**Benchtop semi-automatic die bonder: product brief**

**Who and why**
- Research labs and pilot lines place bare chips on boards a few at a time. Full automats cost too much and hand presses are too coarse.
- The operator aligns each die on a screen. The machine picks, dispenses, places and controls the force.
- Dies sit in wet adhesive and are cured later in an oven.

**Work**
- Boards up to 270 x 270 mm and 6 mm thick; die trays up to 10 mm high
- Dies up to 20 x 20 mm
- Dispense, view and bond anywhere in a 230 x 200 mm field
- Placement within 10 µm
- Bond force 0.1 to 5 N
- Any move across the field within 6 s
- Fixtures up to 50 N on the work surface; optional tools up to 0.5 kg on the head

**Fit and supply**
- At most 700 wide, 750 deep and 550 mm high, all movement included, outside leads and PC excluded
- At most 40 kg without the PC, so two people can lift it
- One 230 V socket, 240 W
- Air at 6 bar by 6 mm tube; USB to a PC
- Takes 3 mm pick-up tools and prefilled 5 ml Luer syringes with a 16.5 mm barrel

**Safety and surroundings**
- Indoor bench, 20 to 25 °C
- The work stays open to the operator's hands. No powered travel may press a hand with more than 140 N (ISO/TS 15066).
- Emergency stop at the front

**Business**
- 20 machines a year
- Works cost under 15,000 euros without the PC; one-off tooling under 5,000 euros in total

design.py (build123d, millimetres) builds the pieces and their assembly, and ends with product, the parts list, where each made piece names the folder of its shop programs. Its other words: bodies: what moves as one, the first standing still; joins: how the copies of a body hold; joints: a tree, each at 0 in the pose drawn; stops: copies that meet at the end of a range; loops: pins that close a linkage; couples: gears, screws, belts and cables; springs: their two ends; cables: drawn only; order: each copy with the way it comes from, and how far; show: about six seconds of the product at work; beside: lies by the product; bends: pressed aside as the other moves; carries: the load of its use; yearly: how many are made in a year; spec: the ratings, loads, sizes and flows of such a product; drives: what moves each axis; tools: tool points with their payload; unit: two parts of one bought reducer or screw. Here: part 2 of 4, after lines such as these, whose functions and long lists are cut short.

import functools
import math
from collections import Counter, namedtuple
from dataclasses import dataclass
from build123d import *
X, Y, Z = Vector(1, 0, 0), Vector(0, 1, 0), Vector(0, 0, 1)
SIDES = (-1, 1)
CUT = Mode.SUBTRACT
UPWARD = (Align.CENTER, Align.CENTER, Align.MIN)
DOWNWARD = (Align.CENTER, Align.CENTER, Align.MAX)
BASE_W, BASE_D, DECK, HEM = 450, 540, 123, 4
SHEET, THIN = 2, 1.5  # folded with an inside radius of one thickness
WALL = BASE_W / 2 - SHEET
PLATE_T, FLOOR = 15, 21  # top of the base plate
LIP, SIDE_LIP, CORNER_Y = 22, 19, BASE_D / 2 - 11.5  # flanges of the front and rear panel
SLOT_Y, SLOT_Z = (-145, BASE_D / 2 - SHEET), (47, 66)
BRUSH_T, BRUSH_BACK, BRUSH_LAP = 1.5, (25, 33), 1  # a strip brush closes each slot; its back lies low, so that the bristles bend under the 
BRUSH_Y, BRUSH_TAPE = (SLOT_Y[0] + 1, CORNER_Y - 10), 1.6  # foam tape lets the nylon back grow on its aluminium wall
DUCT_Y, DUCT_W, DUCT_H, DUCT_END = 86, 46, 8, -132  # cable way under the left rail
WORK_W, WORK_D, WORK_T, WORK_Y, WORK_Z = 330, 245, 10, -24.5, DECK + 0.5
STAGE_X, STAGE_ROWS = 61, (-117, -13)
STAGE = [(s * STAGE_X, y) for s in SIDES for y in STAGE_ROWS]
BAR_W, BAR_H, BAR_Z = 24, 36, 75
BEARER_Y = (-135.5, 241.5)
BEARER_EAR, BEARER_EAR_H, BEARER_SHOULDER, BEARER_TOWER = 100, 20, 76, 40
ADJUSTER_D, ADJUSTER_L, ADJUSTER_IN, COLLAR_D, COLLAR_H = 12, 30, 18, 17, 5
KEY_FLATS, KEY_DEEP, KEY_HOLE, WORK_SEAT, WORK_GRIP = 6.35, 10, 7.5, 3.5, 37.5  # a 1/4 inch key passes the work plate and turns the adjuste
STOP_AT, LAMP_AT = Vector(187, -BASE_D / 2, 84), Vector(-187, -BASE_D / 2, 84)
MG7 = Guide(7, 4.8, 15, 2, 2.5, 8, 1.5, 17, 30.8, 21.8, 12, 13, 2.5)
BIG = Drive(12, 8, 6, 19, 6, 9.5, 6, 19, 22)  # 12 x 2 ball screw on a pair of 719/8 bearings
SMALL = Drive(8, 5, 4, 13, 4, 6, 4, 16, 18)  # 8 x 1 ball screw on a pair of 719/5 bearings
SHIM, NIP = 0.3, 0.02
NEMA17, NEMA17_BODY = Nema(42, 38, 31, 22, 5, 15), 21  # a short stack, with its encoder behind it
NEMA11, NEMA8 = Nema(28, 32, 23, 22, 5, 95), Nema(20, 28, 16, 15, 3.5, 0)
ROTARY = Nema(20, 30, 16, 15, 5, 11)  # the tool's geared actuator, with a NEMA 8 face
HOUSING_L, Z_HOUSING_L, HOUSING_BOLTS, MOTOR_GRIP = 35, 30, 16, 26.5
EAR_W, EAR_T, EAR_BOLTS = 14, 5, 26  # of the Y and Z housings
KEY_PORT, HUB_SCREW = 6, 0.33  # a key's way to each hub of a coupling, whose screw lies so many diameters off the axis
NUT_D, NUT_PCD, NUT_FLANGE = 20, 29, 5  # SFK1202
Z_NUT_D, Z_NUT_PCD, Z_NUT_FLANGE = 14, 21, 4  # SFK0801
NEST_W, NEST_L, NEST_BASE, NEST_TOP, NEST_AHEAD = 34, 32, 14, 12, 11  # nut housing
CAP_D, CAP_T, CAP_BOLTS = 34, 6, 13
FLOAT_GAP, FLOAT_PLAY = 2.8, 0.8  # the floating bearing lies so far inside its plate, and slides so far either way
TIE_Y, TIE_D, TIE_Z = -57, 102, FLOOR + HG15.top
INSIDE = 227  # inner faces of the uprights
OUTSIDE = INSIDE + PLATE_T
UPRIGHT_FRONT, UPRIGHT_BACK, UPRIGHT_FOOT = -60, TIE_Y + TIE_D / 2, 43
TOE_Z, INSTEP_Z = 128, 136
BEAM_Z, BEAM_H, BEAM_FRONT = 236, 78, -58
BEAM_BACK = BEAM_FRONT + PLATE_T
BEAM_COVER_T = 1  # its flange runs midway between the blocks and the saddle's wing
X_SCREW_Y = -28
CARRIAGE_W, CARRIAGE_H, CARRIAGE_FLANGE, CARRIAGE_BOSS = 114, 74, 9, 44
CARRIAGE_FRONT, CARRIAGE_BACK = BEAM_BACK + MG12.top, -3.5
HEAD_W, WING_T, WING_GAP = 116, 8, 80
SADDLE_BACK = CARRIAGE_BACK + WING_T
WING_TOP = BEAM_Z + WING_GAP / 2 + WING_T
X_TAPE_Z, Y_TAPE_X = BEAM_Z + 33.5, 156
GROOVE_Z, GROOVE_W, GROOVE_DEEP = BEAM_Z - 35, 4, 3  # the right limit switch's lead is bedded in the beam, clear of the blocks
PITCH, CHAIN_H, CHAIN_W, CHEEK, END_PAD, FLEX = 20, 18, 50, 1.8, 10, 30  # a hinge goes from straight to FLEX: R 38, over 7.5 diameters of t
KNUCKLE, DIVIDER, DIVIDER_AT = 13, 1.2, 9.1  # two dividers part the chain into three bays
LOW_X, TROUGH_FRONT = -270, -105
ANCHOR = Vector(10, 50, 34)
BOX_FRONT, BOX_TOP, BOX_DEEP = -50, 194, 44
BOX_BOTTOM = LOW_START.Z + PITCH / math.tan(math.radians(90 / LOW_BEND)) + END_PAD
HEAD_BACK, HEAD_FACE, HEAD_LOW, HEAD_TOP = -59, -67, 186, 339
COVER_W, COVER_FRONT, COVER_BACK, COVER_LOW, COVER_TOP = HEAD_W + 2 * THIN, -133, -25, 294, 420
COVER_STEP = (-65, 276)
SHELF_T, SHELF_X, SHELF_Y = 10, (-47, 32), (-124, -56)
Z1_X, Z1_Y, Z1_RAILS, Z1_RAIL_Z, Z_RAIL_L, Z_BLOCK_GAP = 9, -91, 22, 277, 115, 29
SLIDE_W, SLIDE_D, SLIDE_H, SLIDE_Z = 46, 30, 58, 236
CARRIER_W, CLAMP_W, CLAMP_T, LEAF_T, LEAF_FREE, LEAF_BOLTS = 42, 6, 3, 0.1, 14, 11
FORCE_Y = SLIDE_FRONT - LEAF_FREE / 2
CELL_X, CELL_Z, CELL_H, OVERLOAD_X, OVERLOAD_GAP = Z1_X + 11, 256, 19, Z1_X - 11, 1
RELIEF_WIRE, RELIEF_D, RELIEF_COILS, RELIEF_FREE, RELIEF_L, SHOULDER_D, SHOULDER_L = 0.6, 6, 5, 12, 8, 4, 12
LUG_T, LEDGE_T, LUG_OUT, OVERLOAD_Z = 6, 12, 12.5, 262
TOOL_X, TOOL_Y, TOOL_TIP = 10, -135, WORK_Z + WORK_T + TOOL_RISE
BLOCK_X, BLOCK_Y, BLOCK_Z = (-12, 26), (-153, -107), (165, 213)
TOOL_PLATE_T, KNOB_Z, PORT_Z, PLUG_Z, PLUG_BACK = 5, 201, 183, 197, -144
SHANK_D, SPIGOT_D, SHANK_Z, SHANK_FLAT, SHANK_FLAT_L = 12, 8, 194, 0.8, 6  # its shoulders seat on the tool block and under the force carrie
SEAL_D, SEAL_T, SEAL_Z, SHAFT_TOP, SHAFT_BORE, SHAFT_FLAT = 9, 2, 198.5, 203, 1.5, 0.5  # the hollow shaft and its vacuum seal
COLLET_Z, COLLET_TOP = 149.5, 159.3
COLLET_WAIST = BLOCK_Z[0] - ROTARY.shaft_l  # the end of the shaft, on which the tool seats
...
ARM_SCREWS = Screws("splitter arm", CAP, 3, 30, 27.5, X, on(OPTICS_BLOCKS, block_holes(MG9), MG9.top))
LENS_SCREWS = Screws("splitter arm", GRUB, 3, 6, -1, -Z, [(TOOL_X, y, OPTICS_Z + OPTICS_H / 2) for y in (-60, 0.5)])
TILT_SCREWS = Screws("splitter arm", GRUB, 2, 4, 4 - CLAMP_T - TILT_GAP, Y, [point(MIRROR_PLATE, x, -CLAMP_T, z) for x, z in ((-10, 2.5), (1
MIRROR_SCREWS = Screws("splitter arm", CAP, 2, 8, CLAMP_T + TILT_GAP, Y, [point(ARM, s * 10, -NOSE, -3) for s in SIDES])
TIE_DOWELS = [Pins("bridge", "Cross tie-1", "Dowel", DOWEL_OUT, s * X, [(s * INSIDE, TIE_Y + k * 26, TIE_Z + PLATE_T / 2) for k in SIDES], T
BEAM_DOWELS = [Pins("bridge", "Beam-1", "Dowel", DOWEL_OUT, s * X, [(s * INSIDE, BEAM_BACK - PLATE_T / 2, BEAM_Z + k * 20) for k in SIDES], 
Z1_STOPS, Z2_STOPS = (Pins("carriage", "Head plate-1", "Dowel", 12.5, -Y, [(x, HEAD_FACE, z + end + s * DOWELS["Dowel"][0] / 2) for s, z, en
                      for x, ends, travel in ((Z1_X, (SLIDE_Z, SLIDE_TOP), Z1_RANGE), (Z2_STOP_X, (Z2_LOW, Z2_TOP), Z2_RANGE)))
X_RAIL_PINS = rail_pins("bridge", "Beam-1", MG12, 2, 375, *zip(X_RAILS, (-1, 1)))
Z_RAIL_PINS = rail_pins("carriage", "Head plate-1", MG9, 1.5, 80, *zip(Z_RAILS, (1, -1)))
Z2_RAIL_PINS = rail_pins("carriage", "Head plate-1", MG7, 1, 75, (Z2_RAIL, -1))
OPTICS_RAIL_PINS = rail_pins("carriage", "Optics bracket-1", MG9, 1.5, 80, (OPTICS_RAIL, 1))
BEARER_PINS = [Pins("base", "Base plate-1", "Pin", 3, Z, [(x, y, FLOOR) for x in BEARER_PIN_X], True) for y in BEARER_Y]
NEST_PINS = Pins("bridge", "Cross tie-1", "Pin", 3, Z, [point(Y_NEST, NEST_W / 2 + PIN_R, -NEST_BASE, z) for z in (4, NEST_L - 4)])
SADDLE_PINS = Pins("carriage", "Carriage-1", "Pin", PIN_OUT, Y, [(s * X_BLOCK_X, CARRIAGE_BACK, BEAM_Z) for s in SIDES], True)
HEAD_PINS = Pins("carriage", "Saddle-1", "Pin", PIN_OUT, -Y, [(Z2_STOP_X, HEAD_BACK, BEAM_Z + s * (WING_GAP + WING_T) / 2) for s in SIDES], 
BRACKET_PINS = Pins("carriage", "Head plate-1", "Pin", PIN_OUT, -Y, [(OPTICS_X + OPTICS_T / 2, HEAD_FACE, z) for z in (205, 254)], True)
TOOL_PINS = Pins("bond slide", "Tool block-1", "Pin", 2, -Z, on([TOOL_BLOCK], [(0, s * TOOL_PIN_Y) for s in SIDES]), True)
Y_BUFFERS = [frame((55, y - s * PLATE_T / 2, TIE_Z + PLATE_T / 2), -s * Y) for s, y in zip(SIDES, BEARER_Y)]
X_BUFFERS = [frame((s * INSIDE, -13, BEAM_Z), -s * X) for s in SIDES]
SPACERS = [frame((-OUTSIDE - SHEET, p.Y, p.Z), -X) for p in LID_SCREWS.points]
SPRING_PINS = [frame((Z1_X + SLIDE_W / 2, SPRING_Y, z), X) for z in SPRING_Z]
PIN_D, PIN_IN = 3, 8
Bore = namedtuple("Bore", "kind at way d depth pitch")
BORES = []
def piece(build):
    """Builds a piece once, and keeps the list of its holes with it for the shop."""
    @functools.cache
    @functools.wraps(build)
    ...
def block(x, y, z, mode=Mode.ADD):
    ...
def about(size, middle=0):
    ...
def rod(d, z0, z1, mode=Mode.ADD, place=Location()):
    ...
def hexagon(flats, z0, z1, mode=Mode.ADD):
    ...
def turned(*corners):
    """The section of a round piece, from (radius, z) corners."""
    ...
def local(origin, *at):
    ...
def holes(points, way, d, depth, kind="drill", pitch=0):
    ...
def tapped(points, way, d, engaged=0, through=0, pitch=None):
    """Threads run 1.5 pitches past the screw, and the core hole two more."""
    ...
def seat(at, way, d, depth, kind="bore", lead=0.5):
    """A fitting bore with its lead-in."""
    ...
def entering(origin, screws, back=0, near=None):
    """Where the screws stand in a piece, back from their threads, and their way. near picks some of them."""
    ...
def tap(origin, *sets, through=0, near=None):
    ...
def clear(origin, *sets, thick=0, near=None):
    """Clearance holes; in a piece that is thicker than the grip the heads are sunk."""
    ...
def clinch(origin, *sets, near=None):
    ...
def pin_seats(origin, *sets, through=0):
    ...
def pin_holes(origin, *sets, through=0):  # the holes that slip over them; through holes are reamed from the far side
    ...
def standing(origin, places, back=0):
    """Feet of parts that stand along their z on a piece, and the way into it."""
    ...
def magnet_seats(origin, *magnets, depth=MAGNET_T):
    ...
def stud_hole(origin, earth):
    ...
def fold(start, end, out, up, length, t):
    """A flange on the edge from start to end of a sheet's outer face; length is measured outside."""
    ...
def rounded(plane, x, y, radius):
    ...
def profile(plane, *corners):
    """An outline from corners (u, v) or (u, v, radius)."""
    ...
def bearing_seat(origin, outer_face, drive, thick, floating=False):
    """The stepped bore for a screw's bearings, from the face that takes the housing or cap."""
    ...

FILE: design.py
def bearer(end):
    origin, shoulder, top = BEARERS[end], BAR_Z - FLOOR, DECK - SHEET - FLOOR
    half = [(BEARER_EAR, 0), (BEARER_EAR, BEARER_EAR_H), (BEARER_SHOULDER, BEARER_EAR_H, 7), (BEARER_SHOULDER, shoulder), (BEARER_TOWER, shoulder, 7), (BEARER_TOWER, top, 3)]
    with BuildPart() as wall:
        extrude(profile(Plane.XZ, *half, *((-u, *rest) for u, *rest in reversed(half))), PLATE_T / 2, both=True)
        bearing_seat(origin, Y_CAP * Rot(180, 0, 0) if end else Y_HOUSING, BIG, PLATE_T, end)
        tap(origin, Y_CAP_SCREWS if end else Y_HOUSING_SCREWS)
        tapped([local(origin, *point(Y_BUFFERS[end], 0, 0, -PLATE_T))], heading(Y_BUFFERS[end], Z), 4, through=PLATE_T)
        clear(origin, BEARER_SCREWS[end])
        pin_holes(origin, BEARER_PINS[end])
        tap(origin, BAR_SCREWS, near=lambda p: abs(p.Y) < 1)
    return wall.part


@piece
def make_front_bearer():
    return bearer(0)


@piece
def make_rear_bearer():
    return bearer(1)


@piece
def make_stage_bar():
    with BuildPart() as bar:
        Box(BAR_W, BEARER_Y[1] - BEARER_Y[0] + PLATE_T, BAR_H, align=UPWARD)
        clear(BARS[0], BAR_SCREWS, thick=BAR_H, near=lambda p: abs(p.X) < 1)
        tapped([local(BARS[0], -STAGE_X, y, BAR_Z + BAR_H) for y in STAGE_ROWS], -Z, ADJUSTER_D, ADJUSTER_IN, pitch=1)
        tapped([local(BARS[0], -STAGE_X, y, BAR_Z) for y in STAGE_ROWS], Z, WORK_SCREWS.d, through=WORK_SCREWS.points[0].Z - BAR_Z)
    return bar.part


ADJUSTER_NECK = (10.6, 2.5)
ADJUSTER_PROFILE = [(ADJUSTER_D / 2 - 0.8, -ADJUSTER_L), (ADJUSTER_D / 2, 0.8 - ADJUSTER_L), (ADJUSTER_D / 2, -COLLAR_H - ADJUSTER_NECK[1]),
                    (ADJUSTER_NECK[0] / 2, -COLLAR_H - ADJUSTER_NECK[1]), (ADJUSTER_NECK[0] / 2, -COLLAR_H), (COLLAR_D / 2, -COLLAR_H), (COLLAR_D / 2, -0.5), (COLLAR_D / 2 - 0.5, 0)]


@piece
def make_stage_adjuster():  # M12 x 1; it levels the plate and lifts it up to 3 mm, and the plate's screw through it locks it
    with BuildPart() as adjuster:
        revolve(turned((0, -ADJUSTER_L), *ADJUSTER_PROFILE, (0, 0)))
        rod(KEY_HOLE, -ADJUSTER_L, -KEY_DEEP, CUT)
        hexagon(KEY_FLATS, -KEY_DEEP, 0, CUT)
    return adjuster.part


@piece
def make_work_plate():
    with BuildPart() as plate:
        extrude(rounded(Plane.XY, about(WORK_W), about(WORK_D), 2), WORK_T)
        chamfer(plate.edges().group_by(Axis.Z)[-1], 0.5)
        seats = [local(WORK_AT, x, y, WORK_Z + WORK_T) for x, y in STAGE]
        holes(seats, -Z, COUNTERBORE[WORK_SCREWS.d], WORK_T - WORK_SEAT, "counterbore")
        holes(seats, -Z, KEY_HOLE, WORK_T)
    return plate.part


@piece
def make_deck():
    flat, long = BASE_W / 2 - 2 * SHEET, REAR - SHEET
    with BuildPart() as deck:
        Box(2 * flat, 2 * long, SHEET, align=DOWNWARD)
        for s in SIDES:
            fold((s * flat, -long, 0), (s * flat, long, 0), s * X, -Z, DECK - HEM, SHEET)
        extrude(rounded(Plane.YZ, (SLOT_Y[0], BASE_D), (-DECK - 10, SLOT_Z[1] - DECK), 2), BASE_W, both=True, mode=CUT)
        holes([Vector(x, y, 0) for x, y in STAGE], -Z, COLLAR_D + 3, SHEET)
        clear(DECK_AT, *DECK_SCREWS, *CORNER_SCREWS, near=lambda p: p.Y < 0 or p.Z > SLOT_Z[1] - DECK)
        stud_hole(DECK_AT, EARTHS[3])
        for y in row(7, 12):  # air outlet beside the drives
            extrude(rounded(Plane.YZ.offset(WALL), about(4, y - 195), (-80, -40), 1.9), SHEET, mode=CUT)
    return deck.part


def panel(origin, inward):
    """A shallow tray whose flanges lie under the base plate and inside the deck."""
    bend, high, edge, cheeks = 2 * SHEET, DECK - SHEET - HEM, WALL - 0.2, (24, 106)
    block(about(2 * edge), (0, inward.Y * SHEET), (bend, high - bend))
    fold((-edge, 0, bend), (edge, 0, bend), -Z, inward, LIP, SHEET)
    fold((SHEET - edge, 0, high - bend), (edge - SHEET, 0, high - bend), Z, inward, LIP - bend, SHEET)
    for s in SIDES:
        block((s * (WALL - bend), s * WALL), about(2 * SHEET), (cheeks[0] - SHEET, cheeks[1] + SHEET), CUT)
        fold((s * (WALL - bend), 0, cheeks[0]), (s * (WALL - bend), 0, cheeks[1]), s * X, inward, SIDE_LIP, SHEET)
    clinch(origin, *CORNER_SCREWS, near=lambda p: abs(p.Y) < LIP)


@piece
def make_front_panel():
    with BuildPart() as front:
        panel(FRONT_PANEL, Y)
        holes([local(FRONT_PANEL, *STOP_AT)], Y, 22.3, SHEET)  # 22 mm control station, IEC 60947-5-1
        holes([local(FRONT_PANEL, *LAMP_AT)], Y, 8.2, SHEET)
        stud_hole(FRONT_PANEL, EARTHS[4])
    return front.part


INLET_CUT = (47.5, 27.5)  # IEC 60320 C14 module with switch and fuse


@piece
def make_rear_panel():
    inlet, fan = local(REAR_PANEL, *INLET_AT), local(REAR_PANEL, *FAN_AT)
    with BuildPart() as rear:
        panel(REAR_PANEL, -Y)
        extrude(rounded(Plane.XZ, about(INLET_CUT[0], inlet.X), about(INLET_CUT[1], inlet.Z), 1), SHEET, mode=CUT)
        for z, long in zip(row(7, 7), (28, 44, 52, 54, 52, 44, 28)):
            extrude(rounded(Plane.XZ, about(long, fan.X), about(4, fan.Z + z), 1.9), SHEET, mode=CUT)
        holes([local(REAR_PANEL, *p) for p in USB_AT], -Y, 16.2, SHEET)
        holes([local(REAR_PANEL, *REGULATOR_AT) - 16 * Z], -Y, 11, SHEET)
        clear(REAR_PANEL, FAN_SCREWS, REGULATOR_SCREWS)
        stud_hole(REAR_PANEL, EARTHS[2])
        clinch(REAR_PANEL, INLET_SCREWS)
    return rear.part


@piece
def make_inlet_collar():
    with BuildPart() as collar:
        extrude(rounded(Plane.XY, about(70), about(38), 4), INLET_OUT)
        extrude(rounded(Plane.XY, about(50), about(30), 3.5), INLET_OUT, mode=CUT)
        holes(*entering(INLET_COLLAR, INLET_SCREWS, INLET_OUT), CLEARANCE[INLET_SCREWS.d], INLET_OUT)
    return collar.part


SKIRT_L = SLOT_Y[1] - SLOT_Y[0] - 0.6


@piece
def make_side_skirt():
    with BuildPart() as skirt:
        extrude(rounded(Plane.YZ, about(SKIRT_L), (0, SLOT_Z[0] - HEM), 1), SHEET)
        clear(SKIRT, SKIRT_SCREWS[1], CORNER_SCREWS[1], near=lambda p: abs(p.Y) < SKIRT_L / 2)
    return skirt.part


@piece
def make_chain_trough():
    bend, middle = 2 * SHEET, TROUGH.position.Y
    floor = (TROUGH_FRONT - middle, DUCT_Y + DUCT_W / 2 + 8 - middle)
    with BuildPart() as trough:
        extrude(rounded(Plane.YZ, about(SKIRT_L), (0, SLOT_Z[0] - HEM), 1), -SHEET)
        block((-SHEET, 0), (floor[0] - SHEET, floor[1] + SHEET), (0, bend), CUT)
        fold((0, floor[0], bend), (0, floor[1], bend), -Z, -X, -WALL - LOW_X + CHAIN_W / 2, SHEET)
        extrude(rounded(Plane.YZ, about(DUCT_W, DUCT_Y - middle), (FLOOR - DUCT_H - HEM - 0.5, FLOOR - HEM + 2), 2), -SHEET, mode=CUT)
        clear(TROUGH, SKIRT_SCREWS[0], CORNER_SCREWS[0], near=lambda p: abs(p.Y) < SKIRT_L / 2)
        clinch(TROUGH, TROUGH_SCREWS)
    return trough.part


# ================================================================ Screw drives

@piece
def make_nut_housing():  # one for Y, one for X
    with BuildPart() as nest:
        block(about(NEST_W), (-NEST_BASE, NEST_TOP), (0, NEST_L))
        seat(Vector(), Z, NUT_D, NEST_L)
        tap(Y_NEST, Y_NUT_SCREWS, Y_NEST_SCREWS)
    return nest.part


def standing_out(drive):
    """How far the pair of bearings stands out of its seat, and where the coupling begins."""
    proud = 2 * drive.width - drive.seat
    return proud, proud + drive.lock + 1


def hub_screws(drive):
    """The clamp screws of a coupling, across and along it."""
    return [(HUB_SCREW * drive.coupling, -k * drive.coupling_l / 6) for k in (1, 5)]


def coupling_housing(origin, drive, length, mount, motor_screws, eared, spring_pins=()):
    """The motor is screwed to it from the bearing side; then it goes over the outer bearing, and a key reaches both hubs of the coupling."""
    (proud, start), side = standing_out(drive), NEMA17.side
    with BuildPart() as housing:
        extrude(rounded(Plane.XY, about(side), about(side), 2), -length)
        if eared:
            waist, tip = EAR_W / 2, EAR_BOLTS + 6
            quarter = [(tip, waist, 3), (side / 2, waist, 6.5), (side / 2, side / 2 - 4)]
            half = [(u, -v, *r) for u, v, *r in reversed(quarter)] + quarter
            extrude(profile(Plane.XY, *half, *((-u, -v, *r) for u, v, *r in half)), -EAR_T)
            clear(origin, mount)
        else:
            tap(origin, mount)
        holes([Vector(0, 0, -length)], Z, drive.bearing - 3, length)
        holes([Vector(0, 0, -length)], Z, drive.coupling + 2, length - proud - 2.5, "counterbore")
        seat(Vector(0, 0, -length), Z, NEMA17.pilot, 2.5)
        seat(Vector(), -Z, drive.bearing, proud + SHIM - NIP)
        holes([Vector(x, -side / 2, z - start) for x, z in hub_screws(drive)], Y, KEY_PORT, side / 2 - 2)
        clear(origin, motor_screws, thick=length)
        if spring_pins:  # its neck stands over that of the slide's pin
            bare = (SLIDE_W - side) / 2
            holes(*standing(origin, spring_pins, -bare), PIN_D, PIN_IN - bare + 1, "ream")
    return housing.part


@piece
def make_y_housing():  # NEMA 17 face
    return coupling_housing(Y_HOUSING, BIG, HOUSING_L, Y_HOUSING_SCREWS, Y_MOTOR_SCREWS, True)


@piece
def make_x_housing():  # NEMA 17 face
    return coupling_housing(X_HOUSING, BIG, HOUSING_L, X_HOUSING_SCREWS, X_MOTOR_SCREWS, False)


@piece
def make_z_housing():  # NEMA 17 face
    return coupling_housing(Z_HOUSING, SMALL, Z_HOUSING_L, Z_HOUSING_SCREWS, Z_MOTOR_SCREWS, True, SPRING_PINS[1:])


CAP_SPIGOT, CAP_ROOM = PLATE_T - FLOAT_GAP - BIG.width - FLOAT_PLAY, 14
CAP_PROFILE = [(BIG.bearing / 2 - 0.33, -CAP_SPIGOT), (BIG.bearing / 2 - 0.03, 0.3 - CAP_SPIGOT), (BIG.bearing / 2 - 0.03, 0), (CAP_D / 2, 0), (CAP_D / 2, CAP_T - 0.8), (CAP_D / 2 - 0.8, CAP_T)]


@piece
def make_bearing_cap():
    with BuildPart() as cap:
        revolve(turned((0, -CAP_SPIGOT), *CAP_PROFILE, (0, CAP_T)))
        holes([Vector(0, 0, -CAP_SPIGOT)], Z, CAP_ROOM, CAP_SPIGOT + 1, "counterbore")
        clear(X_CAP, X_CAP_SCREWS, thick=CAP_T)
    return cap.part


# ================================================================ Bridge

@piece
def make_cross_tie():
    with BuildPart() as tie:
        Box(2 * INSIDE, TIE_D, PLATE_T, align=UPWARD)
        for s in SIDES:
            extrude(rounded(Plane.XY, (s * 36, s * 140), about(TIE_D - 44), 10), PLATE_T, mode=CUT)
        clear(TIE, Y_BLOCK_SCREWS, Y_READER_SCREWS, Y_NEST_SCREWS, thick=PLATE_T)
        tap(TIE, *TIE_SCREWS)
        pin_seats(TIE, *TIE_DOWELS, NEST_PINS)
        magnet_seats(TIE, *MAGNETS[:2])
    return tie.part


SWITCH_PORT = Vector(-OUTSIDE, -33, 205)


def upright(origin, end):
    front, top = UPRIGHT_FRONT - UPRIGHT_BACK, BEAM_Z + BEAM_H / 2 - UPRIGHT_FOOT
    outline = [(0, 0, 3), (-TIE_D, 0, 3), (-TIE_D, TOE_Z - UPRIGHT_FOOT, 5), (front, INSTEP_Z - UPRIGHT_FOOT, 10), (front, top, 5), (0, top, 2)]
    with BuildPart() as plate:
        extrude(profile(Plane.YZ, *outline), PLATE_T / 2, both=True)
        for face in plate.faces().filter_by(Axis.X):
            chamfer(plate.faces().sort_by_distance(face.center())[0].edges(), 0.5)
        clear(origin, TIE_SCREWS[end], BEAM_SCREWS[end], thick=PLATE_T)
        pin_holes(origin, TIE_DOWELS[end], BEAM_DOWELS[end], through=PLATE_T)
        bearing_seat(origin, X_CAP * Rot(180, 0, 0) if end else X_HOUSING, BIG, PLATE_T, end)
        if end:
            tap(origin, X_CAP_SCREWS)
        else:
            clear(origin, X_HOUSING_SCREWS, thick=PLATE_T)
        tapped(*standing(origin, X_BUFFERS[end:end + 1]), 4, 6)
        tap(origin, X_SWITCH_SCREWS[end])
        tap(origin, BEAM_COVER_SCREWS, near=lambda p: abs(p.X) < 1)
        if not end:  # the junction box, and the lead of the limit switches
            tapped(*standing(origin, SPACERS, -SHEET), 4, 6)
            tap(origin, BOX_STRIP_SCREWS)
            holes([local(origin, *SWITCH_PORT)], X, 8, PLATE_T)
    return plate.part


@piece
def make_left_upright():
    return upright(LEFT_UPRIGHT, 0)


@piece
def make_right_upright():
    return upright(RIGHT_UPRIGHT, 1)


@piece
def make_beam():
    with BuildPart() as beam:
        block(about(2 * INSIDE), (-PLATE_T, 0), about(BEAM_H))
        block(about(2 * INSIDE), (-GROOVE_DEEP, 0), about(GROOVE_W, GROOVE_Z - BEAM_Z), CUT)
        tap(BEAM, X_RAIL_SCREWS, *BEAM_SCREWS)
        pin_seats(BEAM, *BEAM_DOWELS, X_RAIL_PINS)
    return beam.part


@piece
def make_beam_cover():  # one above and one below the carriage's slot
    top, t, long = BEAM_H / 2, BEAM_COVER_T, INSIDE - 0.3
    with BuildPart() as cover:
        extrude(rounded(Plane.XZ, about(2 * OUTSIDE - 2), (CARRIAGE_BOSS / 2 + 1, top - 2 * t), 1), -t)
        fold((-long, t, top - 2 * t), (long, t, top - 2 * t), Z, -Y, UPRIGHT_BACK + t - BEAM_BACK - 0.3, t)
        clear(BEAM_COVERS[0], BEAM_COVER_SCREWS, near=lambda p: p.Z > 0)
    return cover.part


@piece
def make_carriage():
    deep, nest = CARRIAGE_BACK - CARRIAGE_FRONT, X_SCREW_Y + NEST_BASE - CARRIAGE_FRONT
    with BuildPart() as carriage:
        block(about(CARRIAGE_W), (0, CARRIAGE_FLANGE), about(CARRIAGE_H))
        block(about(CARRIAGE_W), (0, deep), about(CARRIAGE_BOSS))
        block(about(CARRIAGE_W), (0, 10), about(BIG.d + 4), CUT)
        extrude(rounded(Plane.XZ, (-24, 25), about(39), 4.5), -nest, mode=CUT)
        clear(CARRIAGE, X_BLOCK_SCREWS, near=lambda p: abs(p.Z) > CARRIAGE_BOSS / 2)
        clear(CARRIAGE, X_BLOCK_SCREWS, thick=deep, near=lambda p: abs(p.Z) < CARRIAGE_BOSS / 2)
        clear(CARRIAGE, X_NEST_SCREWS, thick=deep - nest)
        clear(CARRIAGE, X_READER_SCREWS)
        holes([Vector(-18, 0, X_TAPE_Z - BEAM_Z - 2)], Y, 7, CARRIAGE_FLANGE)
        tap(CARRIAGE, SADDLE_SCREWS)
        pin_seats(CARRIAGE, SADDLE_PINS)
        magnet_seats(CARRIAGE, *MAGNETS[2:4])
    return carriage.part

@piece
def make_saddle():  # its wings reach over and under the beam; the whole head comes off by six screws from behind
    reach = HEAD_BACK - CARRIAGE_BACK
    with BuildPart() as saddle:
        block(about(HEAD_W), (reach, WING_T), about(WING_GAP + 2 * WING_T))
        block(about(HEAD_W), (reach, 0), about(WING_GAP), CUT)
        clear(SADDLE, SADDLE_SCREWS, thick=WING_T)
        for back, way in ((0, Y), (HEAD_SCREWS.grip, -Y)):  # from both ends
            holes(entering(SADDLE, HEAD_SCREWS, back)[0], way, CLEARANCE[HEAD_SCREWS.d], HEAD_SCREWS.grip / 2 + 1)
        tap(SADDLE, *COVER_SCREWS, near=lambda p: abs(p.Z) < WING_GAP)
        tap(SADDLE, ANCHOR_SCREWS[1], ARM_SWITCH_SCREW, MOUNT_SCREWS, HEAD_REAR_SCREWS, through=WING_T)
        pin_holes(SADDLE, SADDLE_PINS, through=WING_T)
        pin_seats(SADDLE, HEAD_PINS)
    return saddle.part


BOX_L, BOX_H, GROMMET_D = SADDLE_BACK - BOX_FRONT, BOX_TOP - BOX_BOTTOM, 16


@piece
def make_junction_box():
    bend, gap, port = 2 * SHEET, 0.3, 34  # the rear wall is open for this height
    with BuildPart() as box:
        block((-SHEET, 0), (bend, BOX_L - bend), (bend, BOX_H - bend))
        fold((0, bend, bend + gap), (0, bend, BOX_H - bend - gap), -Y, -X, BOX_DEEP, SHEET)
        fold((0, BOX_L - bend, port), (0, BOX_L - bend, BOX_H - bend - gap), Y, -X, BOX_DEEP, SHEET)
        for z, way in ((bend, -Z), (BOX_H - bend, Z)):
            fold((0, bend + gap, z), (0, BOX_L - bend - gap, z), way, -X, BOX_DEEP, SHEET)
        for z in ((0, SHEET), (BOX_H - SHEET, BOX_H)):
            block((-BOX_DEEP, -bend - 1), (0, BOX_L if z[0] else BOX_L - bend - gap), z)
        holes([local(BOX, *GROMMET.position)], -Z, GROMMET_D, SHEET)
        holes(*standing(BOX, SPACERS), CLEARANCE[4], SHEET)
        clear(BOX, BOX_STRIP_SCREWS)
        clinch(BOX, BOX_END_SCREWS, ANCHOR_SCREWS[0])
    return box.part


@piece
def make_junction_lid():
    with BuildPart() as lid:
        extrude(rounded(Plane.YZ, (0, BOX_L), (0, BOX_H), 2), -SHEET)
        clear(BOX_LID, LID_SCREWS)
    return lid.part


@piece
def make_chain_anchor():
    with BuildPart() as anchor:
        Box(*ANCHOR)
        clear(ANCHORS[1], ANCHOR_SCREWS[1])
        tap(ANCHORS[1], ARCH_SCREWS[1], through=ANCHOR.X)
    return anchor.part


# ================================================================ Head

@piece
def make_head_plate():
    thick = HEAD_BACK - HEAD_FACE
    with BuildPart() as plate:
        block(about(HEAD_W), (0, thick), (0, HEAD_TOP - HEAD_LOW))
        tap(HEAD_PLATE, HEAD_SCREWS, Z_RAIL_SCREWS, Z2_RAIL_SCREWS, Z_SWITCH_SCREWS, BRACKET_SCREWS, through=thick)
        tapped(*standing(HEAD_PLATE, [CORD_GRIP]), 3, through=thick)
        pin_seats(HEAD_PLATE, Z1_STOPS, Z2_STOPS, Z_RAIL_PINS, Z2_RAIL_PINS, BRACKET_PINS, through=thick)
        pin_holes(HEAD_PLATE, HEAD_PINS, through=thick)
        tap(HEAD_PLATE, SHELF_SCREWS, *COVER_SCREWS, near=lambda p: p.Y < thick)
    return plate.part


@piece
def make_motor_shelf():  # NEMA 11 face for the syringe axis
    lead = local(SHELF, *Z2_MOTOR.position)
    with BuildPart() as shelf:
        extrude(rounded(Plane.XY, SHELF_X, [y - HEAD_BACK for y in SHELF_Y], 3), SHELF_T)
        bearing_seat(SHELF, Z_HOUSING, SMALL, SHELF_T)
        holes([lead], -Z, 10, SHELF_T)
        seat(lead, -Z, NEMA11.pilot, 2.5)
        tap(SHELF, Z_HOUSING_SCREWS, through=SHELF_T)
        clear(SHELF, SHELF_SCREWS, Z2_MOTOR_SCREWS, thick=SHELF_T)
        tapped(*standing(SHELF, [STAY]), 3, 6)
    return shelf.part


@piece
def make_bond_slide():
    amp, reader, hanger = local(SLIDE, *AMP_AT), local(SLIDE, *READERS[1].position), CELL_Z + CELL_H + SHOULDER_L
    with BuildPart() as slide:
        block(about(SLIDE_W), (-SLIDE_D, 0), (0, SLIDE_H))
        for x, z in ((CELL_X, (hanger - SHOULDER_L + RELIEF_L, hanger)), (OVERLOAD_X, (OVERLOAD_Z, OVERLOAD_Z + LUG_T))):  # for the load cell and the overload stop
            block(about(8, x - Z1_X), (-SLIDE_D - LUG_OUT, -SLIDE_D), [v - SLIDE_Z for v in z])
        holes([local(SLIDE, CELL_X, FORCE_Y, hanger)], -Z, SHOULDER_D + 0.1, SHOULDER_L - RELIEF_L)
        tab = [(-SLIDE_W / 2, 5), (-SLIDE_W / 2, amp.Z - AMP.Y / 2), (amp.X + AMP.X / 2, amp.Z - AMP.Y / 2), (amp.X + AMP.X / 2, 0, 4.5), (5, 0), (5, 5)]
        extrude(profile(Plane.XZ.offset(-amp.Y - 3), *tab), 7, dir=Y)
        for s in SIDES:
            rod(5, -3, 0, place=frame(amp + s * AMP_BOLTS * Z, -Y))
        ear = (reader.Y - Z_READER_SCREWS.grip, reader.Y)
        block((SLIDE_W / 2, reader.X + 3.5), ear, about(22, reader.Z))
        block((SLIDE_W / 2, Z1_MAGNET.X + 4 - Z1_X), ear, about(10, Z1_MAGNET.Z - SLIDE_Z))
        magnet_seats(SLIDE, MAGNETS[4], depth=Z_READER_SCREWS.grip)
        top = local(SLIDE, *Z_NUT.position)
        holes([top], -Z, SMALL.d + 1.5, SLIDE_H + 5)
        seat(top, -Z, Z_NUT_D, 13)
        clear(SLIDE, Z_BLOCK_SCREWS, thick=SLIDE_D)
        clear(SLIDE, Z_READER_SCREWS)
        tap(SLIDE, OVERLOAD_SCREW, through=LUG_T)
        tap(SLIDE, AMP_SCREWS, through=10)
        tap(SLIDE, Z_NUT_SCREWS, *LEAF_SCREWS, near=lambda p: p.Y > -SLIDE_D)
        holes(*standing(SLIDE, SPRING_PINS[:1]), PIN_D, PIN_IN + 1, "ream")
    return slide.part


@piece
def make_force_carrier():
    ledge = CELL_Z - SLIDE_Z
    with BuildPart() as carrier:
        block(about(CARRIER_W), (-CLAMP_W, 0), (0, SLIDE_H))
        block(about(CARRIER_W), (0, LUG_OUT + 0.5), (ledge - LEDGE_T, ledge))
        seat(local(CARRIER, TOOL_X, FORCE_Y, CELL_Z - LEDGE_T), Z, SPIGOT_D, LEDGE_T, "ream")
        clear(CARRIER, CELL_SCREW)
        tap(CARRIER, SHANK_SCREW, through=CLAMP_W + LEAF_FREE / 2)
        tap(CARRIER, *LEAF_SCREWS, near=lambda p: p.Y < 0)
    return carrier.part


@piece
def make_leaf_spring():  # two of them guide the force carrier without friction
    with BuildPart() as leaf:
        extrude(rounded(Plane.XY, about(CARRIER_W), about(LEAF_FREE + 2 * CLAMP_W), 1), LEAF_T)
        holes([Vector(TOOL_X - Z1_X, 0, 0)], Z, SHANK_D + 1.4, LEAF_T)
        holes([Vector(a * LEAF_BOLTS, b * (LEAF_FREE + CLAMP_W) / 2, 0) for a in SIDES for b in SIDES], Z, CLEARANCE[3], LEAF_T)
    return leaf.part


@piece
def make_clamp_bar():
    with BuildPart() as bar:
        Box(CARRIER_W, CLAMP_W, CLAMP_T, align=UPWARD)
        holes([Vector(s * LEAF_BOLTS, 0, CLAMP_T) for s in SIDES], -Z, CLEARANCE[3], CLAMP_T)
    return bar.part


SHANK_L, SPIGOT_R = CELL_Z - 0.5 - SHANK_Z, SPIGOT_D / 2 - 0.01
SHOULDERS = (BLOCK_Z[1] - SHANK_Z, CELL_Z - LEDGE_T - SHANK_Z)
SHANK_ENDS = [[(SPIGOT_R - 0.5, end), (SPIGOT_R, end + inward * 0.5), (SPIGOT_R, shoulder), (SHANK_D / 2, shoulder)] for end, shoulder, inward in zip((0, SHANK_L), SHOULDERS, (1, -1))]
SHANK_FLATS = [(X, KNOB_Z - SHANK_Z), (-Y, SHANK_SCREW.points[0].Z - SHANK_Z)]  # the knob clocks the tool block on one, the set screw the shank on the other


@piece
def make_head_shank():  # 5 N at the tool, 21 ahead of it, bends it 1.4 um at the tip
    with BuildPart() as shank:
        revolve(turned((0, 0), *SHANK_ENDS[0], *reversed(SHANK_ENDS[1]), (0, SHANK_L)))
        for side, z in SHANK_FLATS:
            with Locations(frame(side * (SPIGOT_D / 2 - SHANK_FLAT) + Z * z, side, Z)):
                Box(SHANK_FLAT_L, SPIGOT_D, SHANK_FLAT, align=UPWARD, mode=CUT)
    return shank.part


KNOB_D, KNOB_L, KNOB_STEM = 10, 12, BLOCK_X[1] + 1 - (TOOL_X + SPIGOT_D / 2 - SHANK_FLAT)
KNOB_PROFILE = [(1.4, -KNOB_STEM), (2, 0.6 - KNOB_STEM), (2, -2), (1.5, -2), (1.5, 0), (KNOB_D / 2, 0), (KNOB_D / 2, KNOB_L - 0.6), (KNOB_D / 2 - 0.6, KNOB_L)]


@piece
def make_clamp_knob():
    with BuildPart() as knob:
        revolve(turned((0, -KNOB_STEM), *KNOB_PROFILE, (0, KNOB_L)))
    return knob.part


SOCKET_LEADS = -147.7


@piece
def make_tool_block():
    x, y, high = [v - TOOL_X for v in BLOCK_X], [v - TOOL_Y for v in BLOCK_Y], BLOCK_Z[1] - BLOCK_Z[0]
    shank, ledge = Vector(0, FORCE_Y - TOOL_Y, high), PLUG_Z - BLOCK_Z[0]
    with BuildPart() as head:
        extrude(rounded(Plane.XY, x, y, 2), high)
        extrude(rounded(Plane.XY.offset(ledge), (x[0] - 10, 9), (y[0] - 10, PLUG_BACK - TOOL_Y), 3.5), high, mode=CUT)
        extrude(rounded(Plane.XY, about(ROTARY.side + 1), about(ROTARY.side + 1), 4.5), ledge + 1, mode=CUT)  # it opens under the plug for the leads
        seat(Vector(0, 0, ledge + 1), Z, SEAL_D, SEAL_Z + SEAL_T - PLUG_Z - 1, lead=0.3)
        holes([Vector(0, 0, ledge + 1)], Z, ROTARY.shaft + 0.5, SHAFT_TOP - PLUG_Z)
        tapped([Vector(0, 0, high)], -Z, 5, through=BLOCK_Z[1] - SHAFT_TOP - 1)
        seat(shank, -Z, SPIGOT_D, SHOULDERS[0] + 3, "ream")
        tapped([Vector(x[1], shank.Y, KNOB_Z - BLOCK_Z[0])], -X, 4, through=x[1])
        tapped([Vector(1, y[0], PORT_Z - BLOCK_Z[0])], Y, 12, through=-y[0] - ROTARY.side / 2 + 2, pitch=1)
        holes([Vector(1, SOCKET_LEADS - TOOL_Y, ledge)], -Z, 2.5, PLUG_Z - PORT_Z - 4)  # for the socket's leads
        tap(TOOL_BLOCK, TOOL_PLATE_SCREWS, PLUG_SCREWS)
        pin_seats(TOOL_BLOCK, TOOL_PINS)
    return head.part


@piece
def make_tool_plate():  # NEMA 8 face
    with BuildPart() as plate:
        extrude(rounded(Plane.XY, (-18.5, BLOCK_X[1] - TOOL_X + 0.5), (-16.5, 18), 3), TOOL_PLATE_T)
        holes([Vector(0, 0, TOOL_PLATE_T)], -Z, ROTARY.pilot, TOOL_PLATE_T, "ream")
        pin_holes(TOOL_PLATE, TOOL_PINS)
        clear(TOOL_PLATE, TOOL_PLATE_SCREWS, THETA_SCREWS, thick=TOOL_PLATE_T)
    return plate.part


TOOL_D, COLLET_D, COLLET_NOSE = 3, 16, 9
COLLET_L, COLLET_STEP = COLLET_TOP - COLLET_Z, COLLET_WAIST - COLLET_Z
COLLET_PROFILE = [(COLLET_NOSE / 2 - 0.5, 0), (COLLET_NOSE / 2, 0.5), (COLLET_NOSE / 2, COLLET_STEP), (COLLET_D / 2 - 0.5, COLLET_STEP), (COLLET_D / 2, COLLET_STEP + 0.5), (COLLET_D / 2, COLLET_L)]
COLLET = Pos(TOOL_X, TOOL_Y, COLLET_Z)


@piece
def make_tool_collet():
    with BuildPart() as collet:
        revolve(turned((0, 0), *COLLET_PROFILE, (0, COLLET_L)))
        holes([Vector(0, 0, COLLET_L)], -Z, TOOL_D, COLLET_L, "ream")
        holes([Vector(0, 0, COLLET_L)], -Z, ROTARY.shaft, COLLET_L - COLLET_STEP, "bore")
        tap(COLLET, COLLET_SCREW, through=COLLET_D / 2 - 1.5)
        tap(COLLET, TOOL_SCREW, through=COLLET_NOSE / 2 - 0.5)
    return collet.part


@piece
def make_syringe_slide():
    x, y = [v - Z2_X for v in TAIL_X], [v - Z2_BACK for v in TAIL_Y]
    barrel, high = local(Z2_SLIDE, SYRINGE_X, SYRINGE_Y, SYRINGE_Z), Z2_TOP - Z2_LOW
    with BuildPart() as slide:
        block(x, (y[0], 0), (0, high))
        block((Z2_RAIL_X - MG7.wide / 2 - Z2_X, x[0]), (-Z2_BLOCK_SCREWS.grip, 0), (0, high))
        magnet_seats(Z2_SLIDE, MAGNETS[5])
        block(x, y, (barrel.Z, 0))
        r, tip = SYRINGE_D / 2, local(Z2_SLIDE, *PUSHER_TIP)
        left, (low, top) = barrel.X - r - PUSHER_EAR - 0.5, about(2 * PUSHER_D, tip.Z)
        block(x, (barrel.Y + r, y[0]), (barrel.Z, top))
        block((barrel.X + r, x[1]), (barrel.Y - 2, y[0]), (barrel.Z, top))
        block((left, left + PUSHER_EAR), (barrel.Y - CRADLE_AHEAD, y[1]), (low, top))
        for root, far, way, front in ((low, top, -1, barrel.Y + r), (top, low, 1, y[0])):  # the ear's web, with a fillet below and above
            web = [(left, root), (x[0], root, 6.5), (x[0], root + 7 * way), (x[1], root + 7 * way), (x[1], far), (left, far)]
            extrude(profile(Plane.XZ.offset(-y[1]), *web), y[1] - front, dir=-Y)
        tapped([Vector(left, tip.Y, tip.Z)], X, PUSHER_D, through=PUSHER_EAR)
        holes([local(Z2_SLIDE, *Z2_NUT.position)], -Z, 8.1, high)
        clear(Z2_SLIDE, Z2_BLOCK_SCREWS)
        tap(Z2_SLIDE, Z2_NUT_SCREWS, HOLDER_SCREWS)
    return slide.part


@piece
def make_syringe_holder():  # the barrel stands on it, and its Luer lock collar hangs free
    back, right = TAIL_Y[1] - SYRINGE_Y, TAIL_X[1] + 1 - SYRINGE_X
    with BuildPart() as holder:
        extrude(profile(Plane.XY, (right, -11, 2), (right, back, 2), (-14, back, 6), (-32, 0, 6), (-18, -11, 10)), HOLDER_T)
        chamfer(holder.edges().filter_by(Plane.XY), 1)
        seat(Vector(0, 0, HOLDER_T), -Z, LUER_D + 0.5, HOLDER_T, "drill", 0.8)
        clear(HOLDER, HOLDER_SCREWS)
    return holder.part


TUBE_EYE = Vector(OPTICS_X + 10, HEAD_FACE - 18, 266)


@piece
def make_optics_bracket():
    leg, low, top, tail = -13, -OPTICS_H / 2, TUBE_EYE.Z - OPTICS_Z, OPTICS_RAIL_Y + Z_RAIL_L / 2 + 2 - HEAD_FACE
    outline = [(tail, low, 2), (tail, 14, 2), (0, 14, 4.5), (0, top), (-23, top, 2), (-23, top - 13, 2), (leg, top - 13, 4.5), (leg, 43, 4.5), (-19, 43, 1), (-19, low, 2)]
    with BuildPart() as bracket:
        extrude(profile(Plane.YZ, *outline), OPTICS_T, dir=X)
        clear(OPTICS_BRACKET, BRACKET_SCREWS, thick=-leg)
        tap(OPTICS_BRACKET, OPTICS_RAIL_SCREWS)
        pin_seats(OPTICS_BRACKET, OPTICS_RAIL_PINS)
        pin_holes(OPTICS_BRACKET, BRACKET_PINS)
        holes([local(OPTICS_BRACKET, *TUBE_EYE)], -Z, 5, 15)
    return bracket.part


LIGHT_D, LIGHT_T = 22, 2.5
LIGHT_Z = (-OPTICS_H / 2, NOSE_TOP - LIGHT_T)


@piece
def make_optics_arm():
    x, y, lug, half = [v - TOOL_X for v in ARM_X], [v - CUBE_Y for v in ARM_Y], [v - CUBE_Y for v in ARM_LUG], OPTICS_H / 2
    tip, wall, front = PUSH_X - TOOL_X - 6, CUBE / 2 + 2, -NOSE - 5
    outline = [(x[0], y[0], 2), (x[1], y[0], 2), (x[1], y[1]), (x[0], y[1]), (x[0], lug[1], 3.5), (tip, lug[1]), (tip, lug[0]), (x[0], lug[0], 3.5)]
    with BuildPart() as arm:
        extrude(profile(Plane.XY, *outline), half, both=True)
        block(x, (y[0], NOSE_BACK), (NOSE_TOP, half), CUT)
        # The cube is pushed onto the floor, the right wall and the back of its pocket, and glued there.
        pocket = [(-wall, front), (wall, front), (wall, -CUBE / 2, 1.8), (CUBE / 2, -CUBE / 2), (CUBE / 2, CUBE / 2), (-wall, CUBE / 2, 1.8)]
        extrude(profile(Plane.XY.offset(-CUBE / 2), *pocket), OPTICS_H, mode=CUT)
        rod(4, -CUBE / 2, half, CUT, Pos(CUBE / 2 - 1, CUBE / 2 - 1, 0))
        holes([Vector(0, 0, -CUBE / 2)], -Z, CUBE - 1, half - CUBE / 2 - LIGHT_T)
        for z in LIGHT_Z:
            rod(LIGHT_D + 0.1, z, z + LIGHT_T, CUT)
        holes([Vector(0, y[1], 0)], -Y, LENS_D + 0.1, y[1] - CUBE / 2)
        tap(ARM, MIRROR_SCREWS)
        clear(ARM, ARM_SCREWS, thick=x[1] - x[0])
        magnet_seats(ARM, MAGNETS[6])
        tap(ARM, LENS_SCREWS, through=half - LENS_D / 2 + 1)
        tapped([Vector(PUSH_X - TOOL_X, lug[1], 0)], -Y, 3, through=lug[1] - lug[0])
    return arm.part


@piece
def make_mirror_plate():
    with BuildPart() as plate:
        extrude(rounded(Plane.XZ, about(26), (-OPTICS_H / 2, NOSE_TOP), 2), CLAMP_T)
        tap(MIRROR_PLATE, TILT_SCREWS, through=CLAMP_T)
        clear(MIRROR_PLATE, MIRROR_SCREWS)
    return plate.part


@piece
def make_splitter_mount():  # NEMA 8 face
    with BuildPart() as mount:
        extrude(rounded(Plane.XZ, about(24), (-OPTICS_H / 2, 50), 3), -MOUNT_T)
        seat(Vector(0, MOUNT_T, 0), -Y, NEMA8.pilot, MOUNT_T, "ream", 0.3)
        clear(SPLITTER_MOUNT, MOUNT_SCREWS, SPLITTER_SCREWS, thick=MOUNT_T)
    return mount.part


@piece
def make_head_cover():
    bend, high, deep = 2 * THIN, COVER_TOP - COVER_LOW, COVER_BACK - COVER_FRONT
    flat, step, drop = COVER_W / 2 - bend, COVER_STEP[0] - COVER_FRONT, COVER_STEP[1] - COVER_LOW
    with BuildPart() as cover:
        block(about(2 * flat), (0, THIN), (0, high - bend))
        fold((0.3 - flat, 0, high - bend), (flat - 0.3, 0, high - bend), Z, Y, deep, THIN)
        block(about(HEAD_W - 0.4), (bend + 1, deep), (high - THIN, high))
        for s in SIDES:
            fold((s * flat, 0, 0), (s * flat, 0, high - bend - 0.3), s * X, Y, deep, THIN)
            side = [(step, 0), (step, drop, 2), (deep, drop, 2), (deep, high), (bend + 1, high), (bend + 1, 0)]
            extrude(profile(Plane.YZ.offset(s * HEAD_W / 2), *side), THIN, dir=s * X)
        clear(COVER, *COVER_SCREWS)
    return cover.part


HEAD_PORT, PORT_W, PORT_H = Vector(-28, 0, 318), 19, 39


@piece
def make_head_back():
    bend, wide = 2 * THIN, HEAD_W / 2 - 0.4
    with BuildPart() as back:
        block(about(2 * wide), (0, THIN), (bend, COVER_TOP - THIN - 0.4 - WING_TOP))
        fold((-wide, 0, bend), (wide, 0, bend), -Z, Y, 17, THIN)
        extrude(rounded(Plane.XZ, about(PORT_W, HEAD_PORT.X), about(PORT_H, HEAD_PORT.Z - WING_TOP), 8.5), -THIN, mode=CUT)
        for z in row(5, 9):
            extrude(rounded(Plane.XZ, about(70), about(4, 100 + z), 1.9), -THIN, mode=CUT)
        clear(HEAD_REAR, HEAD_REAR_SCREWS, STAY_SCREW)
        holes(*entering(HEAD_REAR, HEAD_BOARD_SCREWS, THIN - STANDOFF_L), STANDOFF_D, THIN, "ream")
    return back.part


# It pulls 6.6 N as drawn, about the weight of the bond slide; at the top the motor's detent holds the rest nine times over.
SPRING_WIRE, SPRING_D, SPRING_COILS, SPRING_FREE = 0.8, 8, 57, 59
SPRING_L = SPRING_Z[1] - SPRING_Z[0] - 2


@piece
def make_balance_spring():
    with BuildPart() as spring:
        rod(SPRING_D, 0, SPRING_L)
        rod(SPRING_D - 2 * SPRING_WIRE, 0, SPRING_L, CUT)
    return spring.part


@piece
def make_relief_spring():  # 1.44 N/mm
    with BuildPart() as spring:
        rod(RELIEF_D, 0, RELIEF_L)
        rod(RELIEF_D - 2 * RELIEF_WIRE, 0, RELIEF_L, CUT)
    return spring.part


@piece
def make_controller_board():
    with BuildPart() as board:
        Box(*BOARD, align=UPWARD)
        holes([Vector(x, y, 0) for x, y in BOARD_SPOTS], Z, 3.2, BOARD.Z)
    return board.part


@piece
def make_head_board():
    with BuildPart() as board:
        Box(*HEAD_BOARD, align=UPWARD)
        holes([Vector(x, y, 0) for x, y in HEAD_BOARD_SPOTS], Z, 3.2, HEAD_BOARD.Z)
    return board.part


@piece
def make_amplifier_board():
    with BuildPart() as board:
        Box(*AMP, align=UPWARD)
        holes([Vector(0, s * AMP_BOLTS, 0) for s in SIDES], Z, 2.2, AMP.Z)
    return board.part


# ================================================================ Bought parts, to their catalogue sizes

def threaded(points, way, d, depth, pitch=None):
    holes(points, way, d, depth, "tap", pitch or THREAD[d])


def stud(d, z0, z1, pitch=None, place=Location()):
    rod(d, z0, z1, place=place)
    BORES.append(Bore("stud", point(place, 0, 0, z0), heading(place, Z if z1 > z0 else -Z), d, abs(z1 - z0), pitch or THREAD[d]))


def spots(points, z):
    return [Vector(x, y, z) for x, y in points]


@piece
def make_screw(kind, d, length):
    head, high, key = {CAP: {2: (3.8, 2, 1.5), 2.5: (4.5, 2.5, 2), 3: (5.5, 3, 2.5), 4: (7, 4, 3), 6: (10, 6, 5)},
                       BUTTON: {3: (5.7, 1.65, 2), 4: (7.6, 2.2, 2.5)}, GRUB: {2: (2, 0, 0.9), 3: (3, 0, 1.5), 4: (4, 0, 2)}}[kind][d]
    r, tip = head / 2, 0.12 * d
    crown = {CAP: [(d / 2, 0), (r, 0), (r, 0.9 * high), (r - 0.1 * high, high)], BUTTON: [(d / 2, 0), (r, 0), (r, 0.15 * high), (0.85 * r, 0.55 * high), (0.5 * r, high)], GRUB: [(r, 0)]}[kind]
    with BuildPart() as screw:
        revolve(turned((0, -length), (d / 2 - tip, -length), (d / 2, tip - length), *crown, (0, high)))
        hexagon(key, high - (0.55 * high or 0.5 * d), high, CUT)
    return screw.part


@piece
def make_nut(d, flats, high):
    with BuildPart() as nut:
        hexagon(flats, 0, high)
        rod(d, 0, high, CUT)
    return nut.part


@piece
def make_clinch_nut(d):
    shank, body, high = CLINCH[d]
    with BuildPart() as nut:
        revolve(turned((d / 2, -0.9), (shank / 2, -0.9), (shank / 2, 0), (body / 2, 0), (body / 2, high), (d / 2, high)))
    return nut.part


@piece
def make_pin(d, long, foot, tip):
    """A dowel, stud or magnet, with the chamfers of its ends."""
    with BuildPart() as pin:
        rod(d, 0, long)
        for end, size in ((0, foot), (-1, tip)):
            if size:
                chamfer(pin.edges().group_by(Axis.Z)[end], size)
    return pin.part


@piece
def make_diamond_pin(d, long, proud):
    """What stands out is relieved toward its fellow, and only bears across their line."""
    with BuildPart() as pin:
        rod(d, 0, long)
        chamfer(pin.edges().filter_by(GeomType.CIRCLE), d / 10)
        for s in SIDES:
            extrude(profile(Plane.XY.offset(long - proud), (s * d / 3, 0), (0.02 * s * d, 0.7 * d), (s * d, 0), (0.02 * s * d, -0.7 * d)), proud, mode=CUT)
    return pin.part

@piece
def make_shoulder_screw():
    with BuildPart() as screw:
        rod(7, SHOULDER_L, SHOULDER_L + 3)
        rod(SHOULDER_D, 0, SHOULDER_L)
        stud(3, 0, -4)
        hexagon(2, SHOULDER_L + 1, SHOULDER_L + 3, CUT)
    return screw.part


@piece
def make_syringe_screw():
    with BuildPart() as screw:
        Sphere(PUSHER_D / 2)
        stud(PUSHER_D, PUSHER_L, 0)
        hexagon(2.5, PUSHER_L - 3, PUSHER_L, CUT)
    return screw.part


@piece
def make_brush(parted):
    with BuildPart() as brush:
        block((0, BRUSH_T + 1), BRUSH_Y, BRUSH_BACK)
        block((0.5, 0.5 + BRUSH_T), BRUSH_Y, (BRUSH_BACK[1], SLOT_Z[1] + BRUSH_LAP))
        block((0, BRUSH_T + 1), (TIE_Y - TIE_D / 2 - 0.5, TIE_Y + TIE_D / 2 + parted), (TIE_Z - 0.5, DECK), CUT)
    return brush.part


@piece
def make_spacer(d, flats, long, tail):
    with BuildPart() as spacer:
        hexagon(flats, 0, long)
        stud(d, 0, -tail)
        threaded([Vector(0, 0, long)], -Z, d, min(long - 0.8, 9))
    return spacer.part


@piece
def make_buffer(d, high, thread, tail):
    with BuildPart() as buffer:
        rod(d, 0, high)
        fillet(buffer.edges().sort_by(Axis.Z)[-1], 1.5)
        stud(thread, 0, -tail)
    return buffer.part


@piece
def make_ring(inner, outer, wide):
    with BuildPart() as ring:
        rod(outer, 0, wide)
        rod(inner, 0, wide, CUT)
    return ring.part


@piece
def make_circlip():
    with BuildPart() as clip:
        rod(8.3, 0, 0.7)
        block((3, 5.4), about(5), (0, 0.7))
        rod(5.7, 0, 0.7, CUT)
        block((0, 6), about(0.6), (0, 0.7), CUT)
    return clip.part


def raceways(guide, long, play):
    for s in SIDES:
        block(about(long), (s * (guide.w / 2 + play), s * (0.42 * guide.w + play)), about(0.2 * guide.h - 2 * play, 0.65 * guide.h), Mode.ADD if play else CUT)


@piece
def make_rail(guide, long):
    places = spots(rail_holes(guide, long), guide.h)
    with BuildPart() as rail:
        Box(long, guide.w, guide.h, align=UPWARD)
        raceways(guide, long, 0)
        holes(places, -Z, CLEARANCE[guide.screw], guide.h)
        holes(places, -Z, min(COUNTERBORE[guide.screw], 0.75 * guide.w), guide.h - guide.grip)
    return rail.part


@piece
def make_guide_block(guide):
    with BuildPart() as runner:
        block(about(guide.steel), about(guide.wide), (guide.low, guide.top))
        block(about(guide.long), about(guide.wide - 1), (guide.low, guide.top - 0.5))
        block(about(guide.long), about(guide.w + 0.1), (0, guide.h + 0.05), CUT)
        raceways(guide, guide.long, 0.05)
        threaded(spots(block_holes(guide), guide.top), -Z, guide.screw, guide.thread)
    return runner.part


def shaft_end(drive):
    """How far the screw's end reaches behind the bearing shoulder."""
    return 2 * drive.width + drive.lock + drive.coupling_l / 2 - 1


@piece
def make_ball_screw(drive, span, floating):
    seated = -2 * drive.width
    with BuildPart() as screw:
        rod(drive.end, -shaft_end(drive), seated)
        stud(drive.journal, seated, seated - drive.lock - 1, 1 if floating else 0.5)
        rod(drive.journal, seated, 0)
        rod(drive.journal * 1.4, 0, 4)
        rod(drive.d, 4, span - 3 * floating)
        if floating:
            rod(9, span - 3, span)
            rod(6, span, span + 6)
            rod(5.7, span + 6, span + 6.8)
            rod(6, span + 6.8, span + 9)
    return screw.part


@piece
def make_ball_nut(d, outer, long, pcd, flange, screw):
    with BuildPart() as nut:
        rod(pcd + 2 * screw, -flange, 0)
        Box(60, outer + 4, 2 * flange, mode=Mode.INTERSECT)
        rod(outer - 0.03, 0, long)
        rod(d + 0.1, -flange, long, CUT)
        holes(spots(flange_holes(pcd), -flange), Z, CLEARANCE[screw], flange)
    return nut.part


@piece
def make_lock_nut(drive):
    with BuildPart() as nut:
        hexagon(round(1.6 * drive.journal), -drive.lock, -1)
        rod(drive.journal * 1.4, -1, 0)
        threaded([Vector()], -Z, drive.journal, drive.lock, 1 if drive is BIG else 0.5)
    return nut.part


@piece
def make_coupling(drive, shaft):
    long, hub = drive.coupling_l, drive.coupling_l / 3
    with BuildPart() as coupling:
        rod(drive.coupling, 0, -hub)
        rod(drive.coupling, hub - long, -long)
        rod(drive.coupling - 6, 0, -long)
        for z in row(3, hub / 3.5):
            rod(drive.coupling - 1, *about(1, z - long / 2))
        rod(drive.end, 0, 1.5 - long / 2, CUT)
        rod(shaft, 1.5 - long / 2, -long, CUT)
        for x, z in hub_screws(drive):
            rod(4, 2, drive.coupling / 2, CUT, frame((x, 0, z), -Y))
    return coupling.part


def motor_case(motor, corner):
    half = motor.side / 2
    quarter = [(half, half - corner), (half - corner, half)]
    outline = [p for a, b, flip in ((1, 1, 1), (-1, 1, -1), (-1, -1, 1), (1, -1, -1)) for p in [(a * u, b * v) for u, v in quarter][::flip]]
    extrude(profile(Plane.XY, *outline), motor.length, dir=-Z)
    rod(motor.pilot - 0.05, 0, 1.5)


def rotor_room(motor, play):
    """The rotor's magnet, and its shaft through both end shields."""
    rod(0.55 * motor.side + play, play - 6, -0.3 * motor.length - 8 - play, CUT if play else Mode.ADD)
    rod(motor.shaft + play, 4 - motor.length - play, 1.5, CUT if play else Mode.ADD)


PLUG_TONGUE = ((2, 11), (2 - NEMA17.length, -28))


@piece
def make_motor_plug():
    half = NEMA17.side / 2
    with BuildPart() as plug:
        block((-half - 11, -half), (0, 16), (-NEMA17.length, -25))
        chamfer(plug.edges().group_by(Axis.X)[0], 1)
        block((-half, 4 - half), *PLUG_TONGUE)
    return plug.part


@piece
def make_motor_42():
    half = NEMA17.side / 2
    with BuildPart() as motor:
        motor_case(NEMA17, 2)
        for start, long in ((-6, 10), (-NEMA17_BODY, 12)):  # the laminations and the encoder's cap have wider corners than the end shields
            with BuildSketch(Plane.XY.offset(start)):
                with Locations(*square(NEMA17.side)):
                    RegularPolygon(6, 4)
            extrude(amount=-long, mode=CUT)
        block((-half, 4 - half), *PLUG_TONGUE, CUT)
        threaded(spots(square(NEMA17.holes), 0), -Z, 3, 4.5)
        rotor_room(NEMA17, 0.1)
    return motor.part


@piece
def make_small_motor(motor, screw):
    with BuildPart() as case:
        motor_case(motor, 2.5)
        threaded(spots(square(motor.holes), 0), -Z, screw, screw + 1)
        if motor is not NEMA8:
            rotor_room(motor, 0.1)
        if motor is not NEMA11:
            rod(motor.shaft + 0.1, -motor.length, 1.5, CUT)
    return case.part


@piece
def make_rotor(motor):
    with BuildPart() as rotor:
        rotor_room(motor, 0)
        rod(motor.shaft, 0, motor.shaft_l)
        if motor is ROTARY:  # the output: hollow for the vacuum, with a flat for the collet's screw
            rod(motor.shaft, BLOCK_Z[0] - SHAFT_TOP, 0)
            rod(SHAFT_BORE, BLOCK_Z[0] - SHAFT_TOP, motor.shaft_l, CUT)
            block(about(motor.shaft), (-motor.shaft, SHAFT_FLAT - motor.shaft / 2), (motor.shaft_l - 6, motor.shaft_l - 1), CUT)
    return rotor.part


@piece
def make_lead_nut():
    with BuildPart() as nut:
        extrude(rounded(Plane.XY, about(20), about(9), 4), -Z2_NUT_SCREWS.grip)
        rod(8, 0, 14)
        rod(NEMA11.shaft + 0.1, -3, 14, CUT)
        clear(Z2_NUT, Z2_NUT_SCREWS)
    return nut.part


@piece
def make_tape(long, wide, thick):
    with BuildPart() as tape:
        Box(long, wide, thick, align=UPWARD)
    return tape.part


@piece
def make_reader(long, wide, high, screw):
    with BuildPart() as reader:
        Box(long, wide, high, align=DOWNWARD)
        threaded(spots(READER_SPOTS, 0), -Z, screw, screw + 2)
    return reader.part


@piece
def make_switch():
    with BuildPart() as switch:
        Box(*SWITCH, align=UPWARD)
        clear(SWITCHES[0], Y_SWITCH_SCREWS, thick=SWITCH.Z, near=lambda p: p.length < 20)
    return switch.part


def chain_side(pin, eye):
    """One side of a link, from its eye at the origin to its pin a pitch on; mirrored for the other.
    Neighbours butt on the outside (+z) when they are straight, and on the inside at FLEX."""
    high, outer, r = CHAIN_H / 2, CHAIN_W / 2, KNUCKLE / 2
    inner, wedge = outer - 2 * CHEEK - 0.2, high * math.tan(math.radians(FLEX / 2))
    outline = [(0, 0), (wedge, -high), (PITCH - wedge, -high), (PITCH, 0), (PITCH, high), (0, high)]
    for start, thick, knuckle, wanted in ((inner, outer - inner, None, True), (outer - CHEEK, CHEEK, 0, eye), (inner, CHEEK, PITCH, pin)):
        with BuildSketch(Plane.XZ.offset(start)) as plate:
            Polygon(*outline, align=None)
            for x in (0, PITCH):
                with Locations((x, 0)):
                    Circle(r if x == knuckle else r + 0.2, mode=Mode.ADD if x == knuckle else CUT)
            Circle(3.1, mode=CUT)
        if wanted:
            extrude(plate.sketch, thick)
    if pin:
        rod(6, inner, outer, place=frame((PITCH, 0, 0), -Y))


@piece
def make_chain_link():
    with BuildPart() as link:
        chain_side(True, True)
        block(about(8, PITCH / 2), about(DIVIDER, -DIVIDER_AT), about(CHAIN_H - 2))
        mirror(about=Plane.XZ)
        for s, wide in ((1, 11), (-1, 12)):
            block(about(wide, PITCH / 2), about(CHAIN_W - 4 * CHEEK - 0.4), (s * CHAIN_H / 2, s * (CHAIN_H / 2 - 1.6)))
    return link.part


@piece
def make_chain_end(pin, inside=False):
    """Its floor lies on the outside of the bend, or on the inside."""
    with BuildPart() as half:
        chain_side(pin, not pin)
    with BuildPart() as end:
        add(Rot(180 * inside, 0, 0) * Pos(PITCH, 0, 0) * mirror(half.part, Plane.YZ, mode=Mode.PRIVATE) if pin else half.part)
        side = 1 if inside else -1
        block((PITCH / 2, PITCH + 7), (side * CHAIN_W / 2, side * (CHAIN_W / 2 - 2 * CHEEK - 0.2)), about(CHAIN_H))
        mirror(about=Plane.XZ)
        block((PITCH - 8, PITCH + 7), about(CHAIN_W), (END_PAD - 3, END_PAD))
        holes(spots(END_SPOTS, END_PAD), -Z, CLEARANCE[3], 3)
    return end.part


def eared(size):
    """A case with a flat ear at each end."""
    Box(size.X, size.Y, 3, align=UPWARD)
    Box(size.X - 16 * (size.X > size.Y), size.Y - 16 * (size.Y > size.X), size.Z, align=UPWARD)
    holes(spots(ears(size), 0), Z, CLEARANCE[3], 3)


@piece
def make_stepper_drive():
    with BuildPart() as drive:
        eared(DRIVE_SIZE)
        for z in row(7, 8):
            block(about(DRIVE_SIZE.X), (DRIVE_SIZE.Y / 2 - 5, DRIVE_SIZE.Y / 2), about(4, DRIVE_SIZE.Z / 2 + z), CUT)
        for x in row(3, 32):
            block(about(26, x), (-9, 0), (DRIVE_SIZE.Z, DRIVE_SIZE.Z + 6))
    return drive.part
